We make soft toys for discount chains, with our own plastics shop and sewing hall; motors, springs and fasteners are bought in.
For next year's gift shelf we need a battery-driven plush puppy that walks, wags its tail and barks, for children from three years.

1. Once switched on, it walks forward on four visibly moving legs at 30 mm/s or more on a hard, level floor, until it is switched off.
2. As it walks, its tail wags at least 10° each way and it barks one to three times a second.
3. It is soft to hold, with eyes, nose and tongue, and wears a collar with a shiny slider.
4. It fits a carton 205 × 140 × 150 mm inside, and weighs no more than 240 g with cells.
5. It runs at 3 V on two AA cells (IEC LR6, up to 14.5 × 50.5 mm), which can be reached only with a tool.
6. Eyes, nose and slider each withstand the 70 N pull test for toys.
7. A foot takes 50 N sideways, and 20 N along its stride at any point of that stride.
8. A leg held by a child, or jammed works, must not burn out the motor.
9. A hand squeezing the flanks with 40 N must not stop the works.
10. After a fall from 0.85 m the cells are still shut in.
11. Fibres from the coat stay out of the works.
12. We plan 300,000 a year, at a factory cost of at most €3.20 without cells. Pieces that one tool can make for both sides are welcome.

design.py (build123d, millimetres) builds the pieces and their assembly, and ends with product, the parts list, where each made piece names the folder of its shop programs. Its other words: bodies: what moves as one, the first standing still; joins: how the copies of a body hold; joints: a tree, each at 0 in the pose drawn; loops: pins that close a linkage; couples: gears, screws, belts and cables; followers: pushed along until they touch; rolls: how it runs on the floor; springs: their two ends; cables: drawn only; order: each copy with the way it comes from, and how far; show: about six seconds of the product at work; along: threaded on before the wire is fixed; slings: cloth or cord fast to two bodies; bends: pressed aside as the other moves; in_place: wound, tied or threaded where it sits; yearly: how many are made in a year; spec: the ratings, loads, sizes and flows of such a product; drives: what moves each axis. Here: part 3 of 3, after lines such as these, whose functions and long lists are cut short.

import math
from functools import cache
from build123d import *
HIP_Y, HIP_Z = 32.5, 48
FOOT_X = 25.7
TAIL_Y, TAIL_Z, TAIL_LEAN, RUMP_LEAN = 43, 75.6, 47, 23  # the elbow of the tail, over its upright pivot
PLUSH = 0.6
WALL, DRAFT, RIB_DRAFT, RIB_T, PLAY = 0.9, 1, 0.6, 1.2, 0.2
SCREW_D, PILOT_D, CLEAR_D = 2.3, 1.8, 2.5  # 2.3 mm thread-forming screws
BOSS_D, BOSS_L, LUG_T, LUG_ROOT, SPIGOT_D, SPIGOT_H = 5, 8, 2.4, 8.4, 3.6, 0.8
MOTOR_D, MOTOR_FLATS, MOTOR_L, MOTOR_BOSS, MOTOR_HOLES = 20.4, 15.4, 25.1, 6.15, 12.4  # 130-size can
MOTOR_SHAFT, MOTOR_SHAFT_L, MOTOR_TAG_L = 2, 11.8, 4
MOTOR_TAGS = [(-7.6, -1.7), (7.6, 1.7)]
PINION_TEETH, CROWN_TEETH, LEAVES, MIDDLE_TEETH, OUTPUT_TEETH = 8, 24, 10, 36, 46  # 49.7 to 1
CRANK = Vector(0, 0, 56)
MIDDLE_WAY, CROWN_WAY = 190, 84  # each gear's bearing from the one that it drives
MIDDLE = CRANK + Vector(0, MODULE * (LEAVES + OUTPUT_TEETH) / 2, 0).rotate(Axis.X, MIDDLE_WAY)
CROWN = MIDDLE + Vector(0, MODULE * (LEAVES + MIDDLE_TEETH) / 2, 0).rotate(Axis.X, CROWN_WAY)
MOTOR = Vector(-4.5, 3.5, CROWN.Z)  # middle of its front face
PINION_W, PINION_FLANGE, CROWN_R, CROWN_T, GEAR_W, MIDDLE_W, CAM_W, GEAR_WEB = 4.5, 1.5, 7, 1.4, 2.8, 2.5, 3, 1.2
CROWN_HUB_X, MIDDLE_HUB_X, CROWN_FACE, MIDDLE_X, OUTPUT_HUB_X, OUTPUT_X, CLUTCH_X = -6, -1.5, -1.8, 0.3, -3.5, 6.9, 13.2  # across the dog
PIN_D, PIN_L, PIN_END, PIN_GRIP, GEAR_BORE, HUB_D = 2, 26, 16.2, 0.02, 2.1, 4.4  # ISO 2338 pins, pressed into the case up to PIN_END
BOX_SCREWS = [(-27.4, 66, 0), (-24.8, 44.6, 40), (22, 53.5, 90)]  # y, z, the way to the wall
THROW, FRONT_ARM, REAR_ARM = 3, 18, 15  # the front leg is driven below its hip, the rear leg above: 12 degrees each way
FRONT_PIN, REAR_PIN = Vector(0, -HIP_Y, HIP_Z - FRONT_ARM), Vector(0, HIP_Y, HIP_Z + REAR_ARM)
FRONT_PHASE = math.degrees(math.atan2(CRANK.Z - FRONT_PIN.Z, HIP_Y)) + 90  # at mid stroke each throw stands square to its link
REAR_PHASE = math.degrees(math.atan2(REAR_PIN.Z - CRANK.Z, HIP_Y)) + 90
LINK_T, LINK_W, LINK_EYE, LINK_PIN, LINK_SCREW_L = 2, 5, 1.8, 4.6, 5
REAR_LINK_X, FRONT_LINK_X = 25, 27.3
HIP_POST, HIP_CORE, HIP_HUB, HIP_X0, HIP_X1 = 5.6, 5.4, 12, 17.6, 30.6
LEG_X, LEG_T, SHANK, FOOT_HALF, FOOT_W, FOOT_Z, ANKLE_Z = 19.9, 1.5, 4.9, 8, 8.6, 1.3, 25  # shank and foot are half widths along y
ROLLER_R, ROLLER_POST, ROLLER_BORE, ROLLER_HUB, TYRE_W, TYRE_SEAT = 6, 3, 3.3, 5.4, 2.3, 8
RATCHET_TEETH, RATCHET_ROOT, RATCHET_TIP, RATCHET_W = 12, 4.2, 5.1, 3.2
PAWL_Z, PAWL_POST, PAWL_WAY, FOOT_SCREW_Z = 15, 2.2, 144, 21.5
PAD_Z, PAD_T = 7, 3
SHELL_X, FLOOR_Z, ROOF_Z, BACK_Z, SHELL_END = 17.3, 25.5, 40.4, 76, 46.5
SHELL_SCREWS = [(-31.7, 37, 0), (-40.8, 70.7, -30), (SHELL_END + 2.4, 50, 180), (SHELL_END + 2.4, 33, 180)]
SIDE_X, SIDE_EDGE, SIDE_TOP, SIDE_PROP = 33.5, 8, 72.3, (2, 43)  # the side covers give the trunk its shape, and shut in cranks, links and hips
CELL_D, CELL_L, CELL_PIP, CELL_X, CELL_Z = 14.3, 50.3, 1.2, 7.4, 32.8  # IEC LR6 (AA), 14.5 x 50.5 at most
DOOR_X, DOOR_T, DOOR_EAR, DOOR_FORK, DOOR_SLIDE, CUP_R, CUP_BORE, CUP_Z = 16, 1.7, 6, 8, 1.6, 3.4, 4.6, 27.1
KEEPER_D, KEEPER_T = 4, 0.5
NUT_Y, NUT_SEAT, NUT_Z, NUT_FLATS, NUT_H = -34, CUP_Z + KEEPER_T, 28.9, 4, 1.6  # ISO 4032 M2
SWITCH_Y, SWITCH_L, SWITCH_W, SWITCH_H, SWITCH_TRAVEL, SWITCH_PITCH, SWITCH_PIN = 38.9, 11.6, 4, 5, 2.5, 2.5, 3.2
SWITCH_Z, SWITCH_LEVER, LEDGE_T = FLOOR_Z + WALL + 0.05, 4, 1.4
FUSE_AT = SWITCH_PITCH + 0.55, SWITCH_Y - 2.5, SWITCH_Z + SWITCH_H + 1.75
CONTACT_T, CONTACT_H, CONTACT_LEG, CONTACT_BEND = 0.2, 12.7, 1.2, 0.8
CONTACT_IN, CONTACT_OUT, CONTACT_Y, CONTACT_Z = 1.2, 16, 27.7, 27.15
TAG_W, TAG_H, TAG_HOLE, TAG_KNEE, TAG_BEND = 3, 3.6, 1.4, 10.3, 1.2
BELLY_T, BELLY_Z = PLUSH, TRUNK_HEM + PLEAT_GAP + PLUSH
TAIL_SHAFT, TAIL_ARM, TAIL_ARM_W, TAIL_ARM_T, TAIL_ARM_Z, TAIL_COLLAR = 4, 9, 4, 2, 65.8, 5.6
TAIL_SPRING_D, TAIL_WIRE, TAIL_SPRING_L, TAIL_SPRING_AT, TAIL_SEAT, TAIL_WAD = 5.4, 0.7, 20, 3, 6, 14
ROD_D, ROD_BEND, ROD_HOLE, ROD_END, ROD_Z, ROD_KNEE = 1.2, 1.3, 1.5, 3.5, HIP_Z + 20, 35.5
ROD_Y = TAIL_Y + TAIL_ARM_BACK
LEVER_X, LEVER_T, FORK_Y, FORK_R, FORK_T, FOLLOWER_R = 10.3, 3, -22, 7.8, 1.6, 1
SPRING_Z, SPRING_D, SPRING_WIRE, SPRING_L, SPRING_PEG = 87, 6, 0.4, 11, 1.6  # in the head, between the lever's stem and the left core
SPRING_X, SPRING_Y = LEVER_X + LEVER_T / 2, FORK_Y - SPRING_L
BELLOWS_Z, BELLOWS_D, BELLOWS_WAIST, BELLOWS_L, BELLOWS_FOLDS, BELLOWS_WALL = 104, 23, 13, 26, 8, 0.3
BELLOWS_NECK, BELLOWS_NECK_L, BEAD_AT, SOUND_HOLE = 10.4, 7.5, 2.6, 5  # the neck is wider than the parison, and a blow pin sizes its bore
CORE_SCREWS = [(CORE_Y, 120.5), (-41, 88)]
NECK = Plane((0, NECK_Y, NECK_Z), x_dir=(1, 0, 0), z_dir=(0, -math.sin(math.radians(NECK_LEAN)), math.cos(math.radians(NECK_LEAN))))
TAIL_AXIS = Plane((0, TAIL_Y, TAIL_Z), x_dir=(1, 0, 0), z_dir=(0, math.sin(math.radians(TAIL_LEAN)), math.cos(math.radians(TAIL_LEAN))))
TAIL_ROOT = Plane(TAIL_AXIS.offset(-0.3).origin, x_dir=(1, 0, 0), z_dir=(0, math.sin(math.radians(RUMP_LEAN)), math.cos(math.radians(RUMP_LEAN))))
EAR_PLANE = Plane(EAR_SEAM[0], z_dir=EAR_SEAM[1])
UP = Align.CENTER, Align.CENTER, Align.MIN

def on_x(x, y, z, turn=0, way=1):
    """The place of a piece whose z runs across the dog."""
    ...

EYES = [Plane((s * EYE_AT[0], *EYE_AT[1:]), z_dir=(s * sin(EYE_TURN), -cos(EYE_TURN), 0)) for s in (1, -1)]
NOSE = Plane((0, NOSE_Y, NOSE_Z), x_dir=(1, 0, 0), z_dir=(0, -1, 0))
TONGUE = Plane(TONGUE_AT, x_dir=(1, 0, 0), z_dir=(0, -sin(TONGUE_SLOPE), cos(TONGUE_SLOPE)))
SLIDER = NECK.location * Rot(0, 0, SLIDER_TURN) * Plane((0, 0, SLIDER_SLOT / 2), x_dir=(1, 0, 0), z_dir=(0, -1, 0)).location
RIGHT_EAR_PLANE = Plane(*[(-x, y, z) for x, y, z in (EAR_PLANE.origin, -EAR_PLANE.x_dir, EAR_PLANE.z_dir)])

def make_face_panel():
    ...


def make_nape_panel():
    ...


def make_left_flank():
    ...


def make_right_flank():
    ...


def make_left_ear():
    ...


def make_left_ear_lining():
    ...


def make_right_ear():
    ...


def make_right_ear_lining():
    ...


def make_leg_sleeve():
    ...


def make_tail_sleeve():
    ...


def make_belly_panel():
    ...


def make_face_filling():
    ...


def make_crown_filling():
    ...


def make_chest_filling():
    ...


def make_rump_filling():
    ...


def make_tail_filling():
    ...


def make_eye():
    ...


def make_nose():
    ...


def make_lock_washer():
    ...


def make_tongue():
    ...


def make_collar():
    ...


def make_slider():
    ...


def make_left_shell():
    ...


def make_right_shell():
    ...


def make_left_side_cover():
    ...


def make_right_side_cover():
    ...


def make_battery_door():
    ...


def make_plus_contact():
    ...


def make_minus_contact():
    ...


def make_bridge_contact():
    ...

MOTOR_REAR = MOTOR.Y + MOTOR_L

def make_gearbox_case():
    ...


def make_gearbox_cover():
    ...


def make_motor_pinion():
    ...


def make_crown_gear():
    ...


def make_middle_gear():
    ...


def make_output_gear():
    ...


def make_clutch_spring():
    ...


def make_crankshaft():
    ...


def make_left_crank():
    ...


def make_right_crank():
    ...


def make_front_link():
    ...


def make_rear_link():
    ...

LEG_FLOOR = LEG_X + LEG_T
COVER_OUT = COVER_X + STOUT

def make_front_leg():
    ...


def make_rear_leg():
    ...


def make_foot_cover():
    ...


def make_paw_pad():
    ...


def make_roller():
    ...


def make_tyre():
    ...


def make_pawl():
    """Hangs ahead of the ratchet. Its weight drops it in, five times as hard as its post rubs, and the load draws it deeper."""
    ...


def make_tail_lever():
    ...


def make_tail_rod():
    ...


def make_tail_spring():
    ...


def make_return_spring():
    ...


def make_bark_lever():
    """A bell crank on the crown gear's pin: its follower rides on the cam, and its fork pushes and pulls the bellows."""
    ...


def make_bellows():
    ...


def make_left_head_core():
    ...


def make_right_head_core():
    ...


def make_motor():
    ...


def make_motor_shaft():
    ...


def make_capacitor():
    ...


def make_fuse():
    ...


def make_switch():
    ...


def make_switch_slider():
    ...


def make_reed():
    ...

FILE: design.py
def make_cell():
    with BuildPart() as cell:
        Cylinder(CELL_D / 2, CELL_L - CELL_PIP, align=UP)
        chamfer(cell.edges().filter_by(GeomType.CIRCLE), 0.4)
        Cylinder(2.55, CELL_L, align=UP)
    return cell.part


def make_gear_pin():
    with BuildPart() as dowel:
        Cylinder(PIN_D / 2, PIN_L, align=UP)
        chamfer(dowel.edges().filter_by(GeomType.CIRCLE), 0.2)
    return dowel.part


def screw(d, length, head_d, head_h, point, flange=0):
    with BuildPart() as fastener:
        Cylinder(head_d / 2, head_h, align=UP)
        fillet(fastener.edges().group_by(Axis.Z)[-1], 0.8)
        if flange:
            Cylinder(flange / 2, 0.5, align=UP)
        with BuildSketch(Plane.XZ):
            Polygon((0, 0), (0, -length), (max(d / 2 - point / 2, 0.25), -length), (d / 2, point - length), (d / 2, 0), align=None)
        revolve(axis=Axis.Z)
        with Locations((0, 0, head_h)):
            Box(0.55 * head_d, 0.55, 1.6, mode=Mode.SUBTRACT)
            Box(0.55, 0.55 * head_d, 1.6, mode=Mode.SUBTRACT)
    return fastener.part


def make_case_screw():
    return screw(SCREW_D, 8, 4.4, 1.9, 1.84)


def make_foot_screw():
    return screw(SCREW_D, 6, 4.4, 1.9, 1.84)


def make_hip_screw():
    return make_foot_screw()


def make_link_screw():
    return screw(SCREW_D, LINK_SCREW_L, 4.2, 1.9, 0.6, flange=6.5)


def make_door_screw():
    return screw(2, 6, 4, 1.6, 0.24)


def make_screw_keeper():
    with BuildPart() as washer:  # grips the thread, so that the screw stays in the door
        Cylinder(KEEPER_D / 2, KEEPER_T, align=UP)
        Cylinder(1, KEEPER_T, align=UP, mode=Mode.SUBTRACT)
    return washer.part


def make_door_nut():
    with BuildPart() as nut:
        with BuildSketch():
            RegularPolygon(NUT_FLATS / 2, 6, major_radius=False)
            Circle(1, mode=Mode.SUBTRACT)
        extrude(amount=NUT_H)
    return nut.part


# ---------------------------------------------------------------- where the moving pieces stand at mid stroke
def meshed(turn, count, way, other):
    """The turn of a gear that lies toward way from one at the given turn."""
    return way + 180 - (180 - count * (way - turn)) / other


MIDDLE_TURN = meshed(0, OUTPUT_TEETH, MIDDLE_WAY, LEAVES)
CROWN_TURN = meshed(MIDDLE_TURN, MIDDLE_TEETH, CROWN_WAY, LEAVES)
PINION_TURN = (CROWN_TEETH * CROWN_TURN - 180) / PINION_TEETH
MOTOR_FRAME = Plane(MOTOR, x_dir=(1, 0, 0), z_dir=(0, -1, 0)).location
SIDES = {"left": 1, "right": -1}
LEGS = [(f"{side} {end}", s, y) for end, y in (("front", -HIP_Y), ("rear", HIP_Y)) for side, s in SIDES.items()]
FOOT_MID = LEG_FLOOR + FOOT_W / 2


def throw_at(s, y):
    """The middle of the crank pin or sheave that drives the leg on that side, at that end."""
    return CRANK + Vector(0, s * THROW, 0).rotate(Axis.X, FRONT_PHASE if y < 0 else REAR_PHASE)


def pin_at(y):
    return FRONT_PIN if y < 0 else REAR_PIN


def link_x(y):
    return FRONT_LINK_X if y < 0 else REAR_LINK_X


def link_place(s, y):
    start, run = throw_at(s, y), pin_at(y) - throw_at(s, y)
    return on_x(s * link_x(y), start.Y, start.Z, math.degrees(math.atan2(run.Z, run.Y)), s)


def leg_place(s, y):
    return Location((0, y, 0), (0, 0, 90 - 90 * s))


if __name__ == "__main__":
    case_screw, foot_screw, link_screw, gear_pin, cell = make_case_screw(), make_foot_screw(), make_link_screw(), make_gear_pin(), make_cell()
    front_leg, rear_leg, front_link, rear_link, foot_cover = make_front_leg(), make_rear_leg(), make_front_link(), make_rear_link(), make_foot_cover()
    roller, tyre, pawl, hip_screw, sleeve = make_roller(), make_tyre(), make_pawl(), make_hip_screw(), make_leg_sleeve()
    eye, washer, paw_pad = make_eye(), make_lock_washer(), make_paw_pad()
    bellows_frame = Plane((0, FORK_Y, BELLOWS_Z), x_dir=(1, 0, 0), z_dir=(0, -1, 0)).location
    assembly = Compound(children=[
        Location() * make_left_shell(),  # Left shell-1
        Location() * make_right_shell(),  # Right shell-1
        *[on_x(-LUG_T, y, z, way=-1) * case_screw for y, z, _ in SHELL_SCREWS],  # Case screw
        Location() * make_gearbox_case(),  # Gearbox case-1
        Location() * make_gearbox_cover(),  # Gearbox cover-1
        *[on_x(MOTOR.X - LUG_T, y, z, way=-1) * case_screw for y, z, _ in BOX_SCREWS],  # Case screw
        MOTOR_FRAME * make_motor(),  # Motor-1
        MOTOR_FRAME * make_motor_shaft(),  # Motor shaft-1
        MOTOR_FRAME * Location((0, 0, MOTOR_SHAFT_L - PINION_W), (0, 0, PINION_TURN)) * make_motor_pinion(),  # Motor pinion-1
        MOTOR_FRAME * Location((0, 0, -MOTOR_L - MOTOR_TAG_L), (0, 0, math.degrees(math.atan2(*MOTOR_TAGS[1][::-1])))) * make_capacitor(),  # Capacitor-1
        *[on_x(PIN_END - PIN_L, gear.Y, gear.Z) * gear_pin for gear in (CROWN, MIDDLE)],  # Gear pin
        on_x(0, CROWN.Y, CROWN.Z, CROWN_TURN) * make_crown_gear(),  # Crown gear-1
        on_x(0, MIDDLE.Y, MIDDLE.Z, MIDDLE_TURN) * make_middle_gear(),  # Middle gear-1
        on_x(*CRANK) * make_output_gear(),  # Output gear-1
        on_x(*CRANK) * make_crankshaft(),  # Crankshaft-1
        on_x(*CRANK) * make_left_crank(),  # Left crank-1
        on_x(*CRANK, 0, -1) * make_right_crank(),  # Right crank-1
        on_x(-CLUTCH_X, CRANK.Y, CRANK.Z) * make_clutch_spring(),  # Clutch spring-1
        *[leg_place(s, y) * front_leg for _, s, y in LEGS[:2]],  # Front leg
        *[leg_place(s, y) * rear_leg for _, s, y in LEGS[2:]],  # Rear leg
        Location() * make_left_side_cover(),  # Left side cover-1
        Location() * make_right_side_cover(),  # Right side cover-1
        *[on_x(s * SIDE_X, y, HIP_Z, way=s) * hip_screw for _, s, y in LEGS],  # Hip screw
        *[link_place(s, y) * front_link for _, s, y in LEGS[:2]],  # Front link
        *[link_place(s, y) * rear_link for _, s, y in LEGS[2:]],  # Rear link
        *[on_x(s * (link_x(y) + LINK_T + PLAY), y, pin_at(y).Z, way=s) * link_screw for _, s, y in LEGS],  # Link screw
        *[on_x(s * (FRONT_LINK_X + LINK_T + PLAY), throw_at(s, y).Y, throw_at(s, y).Z, way=s) * link_screw for _, s, y in LEGS[:2]],  # Link screw
        *[on_x(s * FOOT_MID, y, ROLLER_R, PAWL_WAY) * roller for _, s, y in LEGS],  # Roller
        *[on_x(s * FOOT_MID + k * (RATCHET_W + TYRE_W) / 2, y, ROLLER_R) * tyre for _, s, y in LEGS for k in (-1, 1)],  # Tyre
        *[on_x(s * FOOT_MID, y, PAWL_Z) * pawl for _, s, y in LEGS],  # Pawl
        *[leg_place(s, y) * foot_cover for _, s, y in LEGS],  # Foot cover
        *[on_x(s * COVER_OUT, y, FOOT_SCREW_Z, way=s) * foot_screw for _, s, y in LEGS],  # Foot screw
        Location((0, TAIL_Y, TAIL_ARM_Z)) * make_tail_lever(),  # Tail lever-1
        Location() * make_tail_rod(),  # Tail rod-1
        TAIL_AXIS.offset(TAIL_SPRING_AT).location * make_tail_spring(),  # Tail spring-1
        Location() * make_bark_lever(),  # Bark lever-1
        Location((SPRING_X, FORK_Y, SPRING_Z), (90, 0, 0)) * make_return_spring(),  # Return spring-1
        bellows_frame * make_bellows(),  # Bellows-1
        bellows_frame * Location((0, 0, BELLOWS_L + BELLOWS_NECK_L)) * make_reed(),  # Reed-1
        Location() * make_left_head_core(),  # Left head core-1
        Location() * make_right_head_core(),  # Right head core-1
        *[on_x(-LUG_T, y, z, way=-1) * case_screw for y, z in CORE_SCREWS],  # Case screw
        Location((0, CONTACT_Y, CONTACT_Z), (90, 0, 0)) * make_plus_contact(),  # Plus contact-1
        Location((0, CONTACT_Y, CONTACT_Z), (90, 0, 0)) * make_minus_contact(),  # Minus contact-1
        Location((0, -CONTACT_Y, CONTACT_Z), (90, 180, 0)) * make_bridge_contact(),  # Bridge contact-1
        *[Location((s * CELL_X, -s * CELL_L / 2, CELL_Z), (-90 * s, 0, 0)) * cell for s in (1, -1)],  # Cell
        Location((0, SWITCH_Y, SWITCH_Z)) * make_switch(),  # Switch-1
        Location((-SWITCH_TRAVEL / 2, SWITCH_Y, SWITCH_Z)) * make_switch_slider(),  # Switch slider-1

        Location(FUSE_AT) * make_fuse(),  # Fuse-1
        Location((0, 0, FLOOR_Z)) * make_battery_door(),  # Battery door-1
        Location((0, NUT_Y, NUT_Z)) * make_door_nut(),  # Door nut-1
        Location((0, NUT_Y, CUP_Z)) * make_screw_keeper(),  # Screw keeper-1
        Location((0, NUT_Y, CUP_Z - WALL), (180, 0, 0)) * make_door_screw(),  # Door screw-1
        Location() * make_left_flank(),  # Left flank-1
        Location() * make_right_flank(),  # Right flank-1
        Location((0, 0, BELLY_Z)) * make_belly_panel(),  # Belly panel-1
        *[Location((s * (LEG_X + COVER_OUT) / 2, y, PAD_Z)) * paw_pad for _, s, y in LEGS],  # Paw pad
        *[Location((s * FOOT_X, y, 0)) * sleeve for _, s, y in LEGS],  # Leg sleeve
        TAIL_ROOT.location * make_tail_sleeve(),  # Tail sleeve-1
        TAIL_AXIS.location * make_tail_filling(),  # Tail filling-1
        NECK.location * make_face_panel(),  # Face panel-1
        NECK.location * make_nape_panel(),  # Nape panel-1
        Location() * make_face_filling(),  # Face filling-1
        Location() * make_crown_filling(),  # Crown filling-1
        Location() * make_chest_filling(),  # Chest filling-1
        Location() * make_rump_filling(),  # Rump filling-1
        EAR_PLANE.location * make_left_ear(),  # Left ear-1
        EAR_PLANE.location * make_left_ear_lining(),  # Left ear lining-1
        RIGHT_EAR_PLANE.location * make_right_ear(),  # Right ear-1
        RIGHT_EAR_PLANE.location * make_right_ear_lining(),  # Right ear lining-1
        *[seat.location * eye for seat in EYES],  # Eye
        NOSE.location * make_nose(),  # Nose-1
        *[seat.offset(-PLUSH).location * washer for seat in (*EYES, NOSE)],  # Lock washer
        TONGUE.location * make_tongue(),  # Tongue-1
        NECK.location * make_collar(),  # Collar-1
        SLIDER * make_slider(),  # Slider-1
    ])


# ---------------------------------------------------------------- the product
CREAM = "#f7dcae fabric"
X, Y, Z = LEFT, BEHIND, ABOVE = [1, 0, 0], [0, 1, 0], [0, 0, 1]
RIGHT, AHEAD, BELOW = [-1, 0, 0], [0, -1, 0], [0, 0, -1]
MOTOR_NAME, SWITCH_NAME = "brushed DC motor 130 size, 3 V, 3600 rpm, 0.53 A stalled", "slide switch SPDT 11.6 x 4, 0.5 A, lever 4"
END = ["Front", "Front", "Rear", "Rear"]
FACE_PARTS = list(zip(("Eye-1", "Eye-2", "Nose-1"), (*EYES, NOSE)))


def made(material, finish, *names, **more):
    return {name: {"folder": name.lower().replace(" ", "_"), "material": material, "finish": finish, **more} for name in names}


def copies(name, *numbers):
    return [f"{name}-{number}" for number in numbers]


def at(point, x=None):
    return [round(size, 3) for size in (point.X if x is None else x, point.Y, point.Z)]


def hinge(name, on, point, axis=X, **more):
    return {"name": name, "type": "hinge", "on": on, "moves": name, "at": list(point), "axis": axis, **more}


def put(names, way, travel=30):
    return {"put": [names] if isinstance(names, str) else names, "from": [round(size, 4) for size in way], "travel": travel}


def leg_copy(k):
    return f"{END[k]} leg-{k % 2 + 1}"


def link_copy(k):
    return f"{END[k]} link-{k % 2 + 1}"


def leg_steps(k, s):
    outward, roller = [s, 0, 0], f"Roller-{k + 1}"
    return [{"group": f"roller {k + 1}", "steps": [{"put": [roller]}, put(f"Tyre-{2 * k + 1}", RIGHT, 8), put(f"Tyre-{2 * k + 2}", LEFT, 8)]},
            {"group": f"leg {k + 1}", "steps": [{"put": [leg_copy(k)]}, put(f"@roller {k + 1}", outward, 15), put(f"Pawl-{k + 1}", outward, 15),
                                                put(f"Foot cover-{k + 1}", outward, 10), put(f"Foot screw-{k + 1}", outward, 10)]}]


def lead(colour, *points):
    """A 28 AWG lead through points (place, direction) in the trunk."""
    return {"d": 0.9, "finish": f"{colour} plastic", "through": [["trunk", [round(size, 2) for size in place], way] for place, way in points]}


PLUS_TAG = CONTACT_IN + TAG_W / 2, CONTACT_Y + TAG_BEND + TAG_H - TAG_W / 2, CONTACT_Z + TAG_KNEE + TAG_BEND
MINUS_TAG = -CONTACT_IN - TAG_W / 2, CONTACT_Y + 0.2, CONTACT_Z + CONTACT_H + TAG_H + WALL
PIN_TOP = SWITCH_Z + SWITCH_H + SWITCH_PIN
TAG_TIPS = [(MOTOR.X + x, MOTOR_REAR + 2.8, MOTOR.Z + z - 0.9) for x, z in MOTOR_TAGS]

product = {
    "name": "Walking plush puppy",
    "yearly": 300000,
    "pieces": {
        **made("fabric", CREAM, "Face panel", "Nape panel", "Left ear", "Left ear lining", "Right ear", "Right ear lining",
               "Left flank", "Right flank", "Belly panel", "Leg sleeve", "Tail sleeve"),
        **made("felt", "#e08a9b felt", "Tongue"),
        **made("fabric", "#141414 fabric", "Collar"),
        **made("zinc", "#f0b9a0 metal", "Slider"),
        **made("ABS", "#0b0b0d plastic", "Eye", "Nose"),
        **made("PA6", "white plastic", "Lock washer"),
        **made("ABS", "#f4f1e8 plastic", "Left shell", "Right shell", "Left side cover", "Right side cover", "Battery door", "Gearbox case", "Gearbox cover"),
        **made("PP", "white plastic", "Left head core", "Right head core"),
        **made("ABS", "#f3dfb8 plastic", "Front leg", "Rear leg", "Foot cover"),
        **made("acetal (POM)", "white plastic", "Motor pinion", "Crown gear", "Middle gear", "Output gear", "Left crank", "Front link", "Rear link",
               "Roller", "Pawl", "Tail lever", "Bark lever"),
        **made("acetal (POM)", "grey plastic", "Right crank"),  # grey, so that it isn't taken for the left one
        **made("TPE", "#f3dfb8 rubber", "Tyre"),
        **made("foam", "#f3e6c8 foam", "Paw pad"),
        **made("LDPE", "#f2f2ea plastic", "Bellows", flexible=True),
        **made("cold-drawn steel C45", "zinc steel", "Crankshaft"),  # 20 N on a foot at a dead point bends it with 300 MPa
        **made("stainless steel 304", "stainless steel", "Tail rod", "Tail spring", "Return spring", "Clutch spring"),
        **made("spring steel", "nickel", "Plus contact", "Minus contact", "Bridge contact", flexible=True),
        "Motor": {"bought": MOTOR_NAME, "material": "steel", "finish": "zinc steel", "grams": 23.5},
        "Motor shaft": {"bought": MOTOR_NAME, "material": "steel", "finish": "steel", "grams": 0.5},
        "Switch": {"bought": SWITCH_NAME, "material": "steel", "finish": "zinc steel", "grams": 0.5},
        "Switch slider": {"bought": SWITCH_NAME, "material": "plastic", "finish": "black plastic", "grams": 0.1},
        "Capacitor": {"bought": "ceramic disc capacitor 100 nF 50 V", "material": "ceramic", "finish": "#c9803a plastic", "grams": 0.1},
        "Fuse": {"bought": "resettable PTC fuse, radial, 0.17 A hold, 0.34 A trip, 2 ohm, 60 V", "material": "plastic", "finish": "#e3c02c plastic", "grams": 0.3},
        "Reed": {"bought": "toy squeaker reed 10 mm", "material": "plastic", "finish": "white plastic", "grams": 0.3},  # sounds as the bellows draws air in
        "Cell": {"bought": "CELL AA", "grams": 23},
        "Gear pin": {"bought": "ISO2338 2x26"},
        "Case screw": {"bought": "TAPPING 2.3x8"},
        "Foot screw": {"bought": "TAPPING 2.3x6"},
        "Hip screw": {"bought": "TAPPING 2.3x6"},
        "Link screw": {"bought": "washer-head thread-forming screw PWA 2.3 x 5", "material": "steel", "finish": "zinc steel", "grams": 0.4,
                       "threads": [{"male": True, "d": SCREW_D, "pitch": -0.8, "from": [0, 0, 0], "to": [0, 0, -LINK_SCREW_L]}]},
        "Door screw": {"bought": "ISO7045 M2x6"},
        "Screw keeper": {"bought": "nylon screw retaining washer M2, 4 x 0.5", "material": "plastic", "finish": "white plastic", "grams": 0.01},
        "Door nut": {"bought": "ISO4032 M2"},
        **{name: {"bought": "polyester fibre wadding", "material": "felt", "finish": "white felt", "grams": grams}
           for name, grams in (("Face filling", 2), ("Crown filling", 2.5), ("Chest filling", 1), ("Rump filling", 0.3), ("Tail filling", 0.5))},
    },
    "bodies": {
        "trunk": ["Left shell-1"],
        "crank": ["Crankshaft-1", "Output gear-1", "Clutch spring-1", "Left crank-1", "Right crank-1", "Link screw-5", "Link screw-6"],
        "middle gear": ["Middle gear-1"],
        "crown gear": ["Crown gear-1"],
        "motor": ["Motor shaft-1", "Motor pinion-1"],
        **{f"{name} leg": [leg_copy(k), f"Foot cover-{k + 1}", f"Foot screw-{k + 1}", f"Link screw-{k + 1}", f"Paw pad-{k + 1}", f"Leg sleeve-{k + 1}"]
           for k, (name, _, _) in enumerate(LEGS)},
        **{f"{name} link": [link_copy(k)] for k, (name, _, _) in enumerate(LEGS)},
        **{f"{name} roller": [f"Roller-{k + 1}", *copies("Tyre", 2 * k + 1, 2 * k + 2)] for k, (name, _, _) in enumerate(LEGS)},
        **{f"{name} pawl": [f"Pawl-{k + 1}"] for k, (name, _, _) in enumerate(LEGS)},
        "tail": ["Tail lever-1", "Tail spring-1", "Tail filling-1", "Tail sleeve-1"],
        "tail rod": ["Tail rod-1"],
        "bark lever": ["Bark lever-1"],
        "switch": ["Switch slider-1"],
    },
    "joins": [
        *[[a, b, "press"] for a, b in (("Motor pinion-1", "Motor shaft-1"), ("Left crank-1", "Crankshaft-1"), ("Right crank-1", "Crankshaft-1"),
                                       ("Gear pin-1", "Gearbox case-1"), ("Gear pin-2", "Gearbox case-1"),
                                       ("Tail spring-1", "Tail lever-1"), ("Tail filling-1", "Tail spring-1"), ("Reed-1", "Bellows-1"))],
        *[[f"Tyre-{k + 1}", f"Roller-{k // 2 + 1}", "press"] for k in range(8)],
        ["Capacitor-1", "Motor-1", "solder"], ["Fuse-1", "Switch-1", "solder"],
        *[[f"Lock washer-{k + 1}", part, "snap"] for k, (part, _) in enumerate(FACE_PARTS)],
        *[[a, b, "sew"] for a, b in (("Face panel-1", "Nape panel-1"), ("Left ear-1", "Left ear lining-1"), ("Right ear-1", "Right ear lining-1"),
                                     ("Left ear lining-1", "Face panel-1"), ("Right ear lining-1", "Face panel-1"), ("Tongue-1", "Face panel-1"),
                                     ("Left flank-1", "Right flank-1"), ("Belly panel-1", "Left flank-1"), ("Belly panel-1", "Right flank-1"),
                                     ("Collar-1", "Left flank-1"))],
        *[[panel, f"{side} flank-1", "sew"] for panel in ("Face panel-1", "Nape panel-1", "Tail sleeve-1") for side in ("Left", "Right")],
        *[[f"Leg sleeve-{k + 1}", panel, "sew"] for k, (name, _, _) in enumerate(LEGS) for panel in (f"{name.split()[0].capitalize()} flank-1", "Belly panel-1")],
        *[[f"Leg sleeve-{k + 1}", leg_copy(k), "glue"] for k in range(4)],
        *[[f"Paw pad-{k + 1}", other, "glue"] for k in range(4) for other in (leg_copy(k), f"Leg sleeve-{k + 1}")],
        ["Nose-1", "Face panel-1", "glue"],
        *[["Belly panel-1", f"{side} {piece}-1", "glue"] for side in ("Left", "Right") for piece in ("shell", "side cover")],
    ],
    "joints": [
        hinge("crank", "trunk", at(CRANK)),
        hinge("middle gear", "trunk", at(MIDDLE)),
        hinge("crown gear", "trunk", at(CROWN)),
        hinge("motor", "trunk", at(MOTOR), AHEAD),
        *[hinge(f"{name} leg", "trunk", (s * (HIP_X0 + HIP_X1) / 2, y, HIP_Z)) for name, s, y in LEGS],
        *[hinge(f"{name} link", "crank", at(throw_at(s, y), s * (link_x(y) + LINK_T / 2))) for name, s, y in LEGS],
        *[hinge(f"{name} roller", f"{name} leg", (s * FOOT_MID, y, ROLLER_R)) for name, s, y in LEGS],
        *[hinge(f"{name} pawl", f"{name} leg", (s * FOOT_MID, y, PAWL_Z), range=[-30, 2]) for name, s, y in LEGS],
        hinge("tail", "trunk", (0, TAIL_Y, TAIL_ARM_Z), Z),
        {"name": "tail rod", "type": "ball", "on": "left rear leg", "moves": "tail rod", "at": [LEG_X + LEG_T / 2, HIP_Y, ROD_Z], "axis": Y, "range": [-15, 15]},
        hinge("bark lever", "trunk", at(CROWN, LEVER_X), range=[-1, 9]),
        {"name": "switch", "type": "slide", "on": "trunk", "moves": "switch", "at": [-SWITCH_TRAVEL / 2, SWITCH_Y, FLOOR_Z + WALL], "axis": X, "range": [0, SWITCH_TRAVEL]},
    ],
    "loops": [
        *[{"between": [f"{name} link", f"{name} leg"], "at": [s * (link_x(y) + LINK_T / 2), y, pin_at(y).Z], "axis": X} for name, s, y in LEGS],
        {"between": ["tail rod", "tail"], "type": "ball", "at": [TAIL_ARM, ROD_Y, TAIL_ARM_Z], "axis": Z},
    ],
    "couples": [
        {"follows": "middle gear", "drive": "crank", "ratio": -OUTPUT_TEETH / LEAVES, "between": ["Middle gear-1", "Output gear-1"]},
        {"follows": "crown gear", "drive": "middle gear", "ratio": -MIDDLE_TEETH / LEAVES, "between": ["Crown gear-1", "Middle gear-1"]},
        {"follows": "motor", "drive": "crown gear", "ratio": CROWN_TEETH / PINION_TEETH, "between": ["Motor pinion-1", "Crown gear-1"]},
    ],
    "followers": [
        {"joint": "bark lever", "between": ["Bark lever-1", "Output gear-1"], "toward": -1},
        *[{"joint": f"{name} pawl", "between": [f"Pawl-{k + 1}", f"Roller-{k + 1}"], "toward": 1} for k, (name, _, _) in enumerate(LEGS)],
    ],
    "springs": [{"copy": "Return spring-1", "from": ["bark lever", [SPRING_X, FORK_Y, SPRING_Z]], "to": ["trunk", [SPRING_X, SPRING_Y, SPRING_Z]]}],
    # The fork shortens the bellows by 5.4 and cocks the return spring from 1.6 to 2.1 N. When the cam drops away, the spring pulls the bellows open
    "bends": [["Bellows-1", "Bark lever-1"]],
    "slings": [*[[f"Leg sleeve-{k + 1}", "trunk", f"{name} leg"] for k, (name, _, _) in enumerate(LEGS)], ["Tail sleeve-1", "trunk", "tail"]],
    # Each roller turns forward only, so a foot rolls as it swings ahead and grips as it pushes back: 37 for each turn of the crank.
    "rolls": {"along": AHEAD, "wheels": [[f"{name} roller", *copies("Tyre", 2 * k + 1, 2 * k + 2)] for k, (name, _, _) in enumerate(LEGS)]},
    # At 3 V on the motor. Walking, wagging and barking take about 0.018 N m. The gearing gives 0.08 N m at a stall, and the clutch passes 0.04 of it:
    "drives": [{"joint": "crank", "by": ["Motor-1", "Motor shaft-1"], "rated": 0.02, "peak": 0.04, "speed": 350}],
    # One rail: two AA cells in series through the bridge contact, 3 V, 0.13 A walking, and 0.38 A through fuse and cells if the gears jam, which trips the fuse.
    # Red lead: plus contact to the PTC fuse, which is soldered to the switch and resets itself. Orange lead: switch to the motor. Black lead: motor to the minus contact.
    # The slide switch is the only stop, and cuts the motor; there is no driver, brake, encoder or sensor.
    "cables": [
        lead("red", (PLUS_TAG, BELOW), ((FUSE_AT[0], FUSE_AT[1] - 2.7, FUSE_AT[2] + 0.5), [0, 1, -0.5])),
        lead("orange", ((0, SWITCH_Y, PIN_TOP), ABOVE), ((0, 35, 41.5), [0, -1, 0.7]), ((1, HIP_Y - 3, HIP_Z), ABOVE),
             ((TAG_TIPS[1][0], TAG_TIPS[1][1], 58), ABOVE), (TAG_TIPS[1], ABOVE)),
        lead("black", (TAG_TIPS[0], BELOW), ((TAG_TIPS[0][0], TAG_TIPS[0][1], 56), BELOW), (MINUS_TAG, BELOW)),
    ],
    "order": [
        {"group": "motor", "steps": [{"put": ["Motor-1", "Motor shaft-1"]}, put("Motor pinion-1", AHEAD, 10), put("Capacitor-1", BEHIND, 10)]},
        {"group": "shaft", "steps": [{"put": ["Left crank-1"]}, put("Crankshaft-1", RIGHT, 12)]},
        {"group": "gearbox", "steps": [
            {"put": ["Gearbox case-1"]}, put(copies("Gear pin", 1, 2), RIGHT), put("Bark lever-1", RIGHT, 40), put("@shaft", LEFT, 45), put("Output gear-1", RIGHT, 45),
            put("Middle gear-1", RIGHT), put("Crown gear-1", RIGHT), put("@motor", RIGHT), put("Gearbox cover-1", RIGHT), put(copies("Case screw", 5, 6, 7), RIGHT, 15),
            put("Clutch spring-1", RIGHT, 25), put("Right crank-1", RIGHT, 12)]},
        {"group": "switch", "steps": [{"put": ["Switch-1", "Switch slider-1"]}, put("Fuse-1", LEFT, 10)]},
        {"put": ["Left shell-1"]},
        put(["Plus contact-1", "Bridge contact-1", "Door nut-1"], RIGHT), put("@switch", RIGHT), put("Tail lever-1", RIGHT), put("@gearbox", RIGHT, 50),
        {"group": "right shell", "steps": [{"put": ["Right shell-1"]}, put("Minus contact-1", LEFT)]},
        put("@right shell", RIGHT, 40), put(copies("Case screw", 1, 2, 3, 4), RIGHT, 25),
        *[step for k, (_, s, _) in enumerate(LEGS) for step in (*leg_steps(k, s), put(f"@leg {k + 1}", [s, 0, 0], 20))],
        # The rod is hooked into the lever on the bench and goes in with it, ahead of the gearbox. It is swung outward to enter the left rear leg
        {"put": ["Tail rod-1"], "in_place": "threaded"},
        *[put(link_copy(k), [LEGS[k][1], 0, 0], 10) for k in (2, 3, 0, 1)],
        put(copies("Link screw", 1, 3, 5), LEFT, 10), put(copies("Link screw", 2, 4, 6), RIGHT, 10),
        put("Left side cover-1", LEFT, 20), put("Right side cover-1", RIGHT, 20), put(copies("Hip screw", 1, 3), LEFT, 10), put(copies("Hip screw", 2, 4), RIGHT, 10),
        put("Tail spring-1", TAIL_AXIS.z_dir, 15),
        {"group": "bellows", "steps": [{"put": ["Bellows-1"]}, put("Reed-1", AHEAD, 12)]},
        put("Left head core-1", LEFT, 40), put("Return spring-1", RIGHT), put("@bellows", RIGHT),
        put("Right head core-1", RIGHT, 40), put(copies("Case screw", 8, 9), RIGHT, 35),
        put("Belly panel-1", BELOW), put(copies("Cell", 1, 2), BELOW),
        # the screw is driven through its keeper first, and stays in the door from then on
        {"group": "door", "steps": [{"put": ["Battery door-1"]}, put("Screw keeper-1", ABOVE, 5)]},
        {"put": ["@door"], "path": [[0, -DOOR_SLIDE, 0], [0, 0, -30]]}, put("Door screw-1", BELOW, 10),
        put("Chest filling-1", AHEAD, 50), put("Rump filling-1", BEHIND),
        put("Left flank-1", LEFT, 50), put("Right flank-1", RIGHT, 50), put(copies("Paw pad", 1, 2, 3, 4), BELOW, 15), put(copies("Leg sleeve", 1, 2, 3, 4), BELOW),
        put("Tail filling-1", TAIL_AXIS.z_dir, 45), put("Tail sleeve-1", TAIL_AXIS.z_dir, 60),
        *[{"group": f"{side} ear", "steps": [{"put": [f"{side} ear lining-1"]}, put(f"{side} ear-1", plane.z_dir)]}
          for side, plane in (("Left", EAR_PLANE), ("Right", RIGHT_EAR_PLANE))],
        {"group": "face", "steps": [
            {"put": ["Face panel-1"]}, put("Tongue-1", TONGUE.y_dir, 12), *[put(part, seat.z_dir, 10) for part, seat in FACE_PARTS],
            *[put(f"Lock washer-{k + 1}", -seat.z_dir, 10) for k, seat in enumerate((*EYES, NOSE))],
            put("@Left ear", LEFT), put("@Right ear", RIGHT), put("Face filling-1", BEHIND, 50)]},
        put("Crown filling-1", ABOVE), put("@face", -NECK.y_dir, 70), put("Nape panel-1", NECK.y_dir, 40),
        put("Slider-1", Plane(SLIDER).z_dir, 10), {"put": ["Collar-1"], "in_place": "threaded"},
    ],
    "show": [
        {"move": {"switch": SWITCH_TRAVEL}, "seconds": 0.4},
        {"move": {"crank": 1800, "roll": 185}, "seconds": 5.2, "steady": True},
        {"move": {"switch": 0}, "seconds": 0.4},
    ],
    "spec": {
        "size": [185, 125, 135], "volts": 3,
        "grams": 180,
        "loads": [{"on": part, "newtons": 70, "way": [round(size, 3) for size in seat.z_dir]}
                  for part, seat in (*FACE_PARTS, ("Slider-1", Plane(SLIDER)))],  # the pull test for toys
    },
}
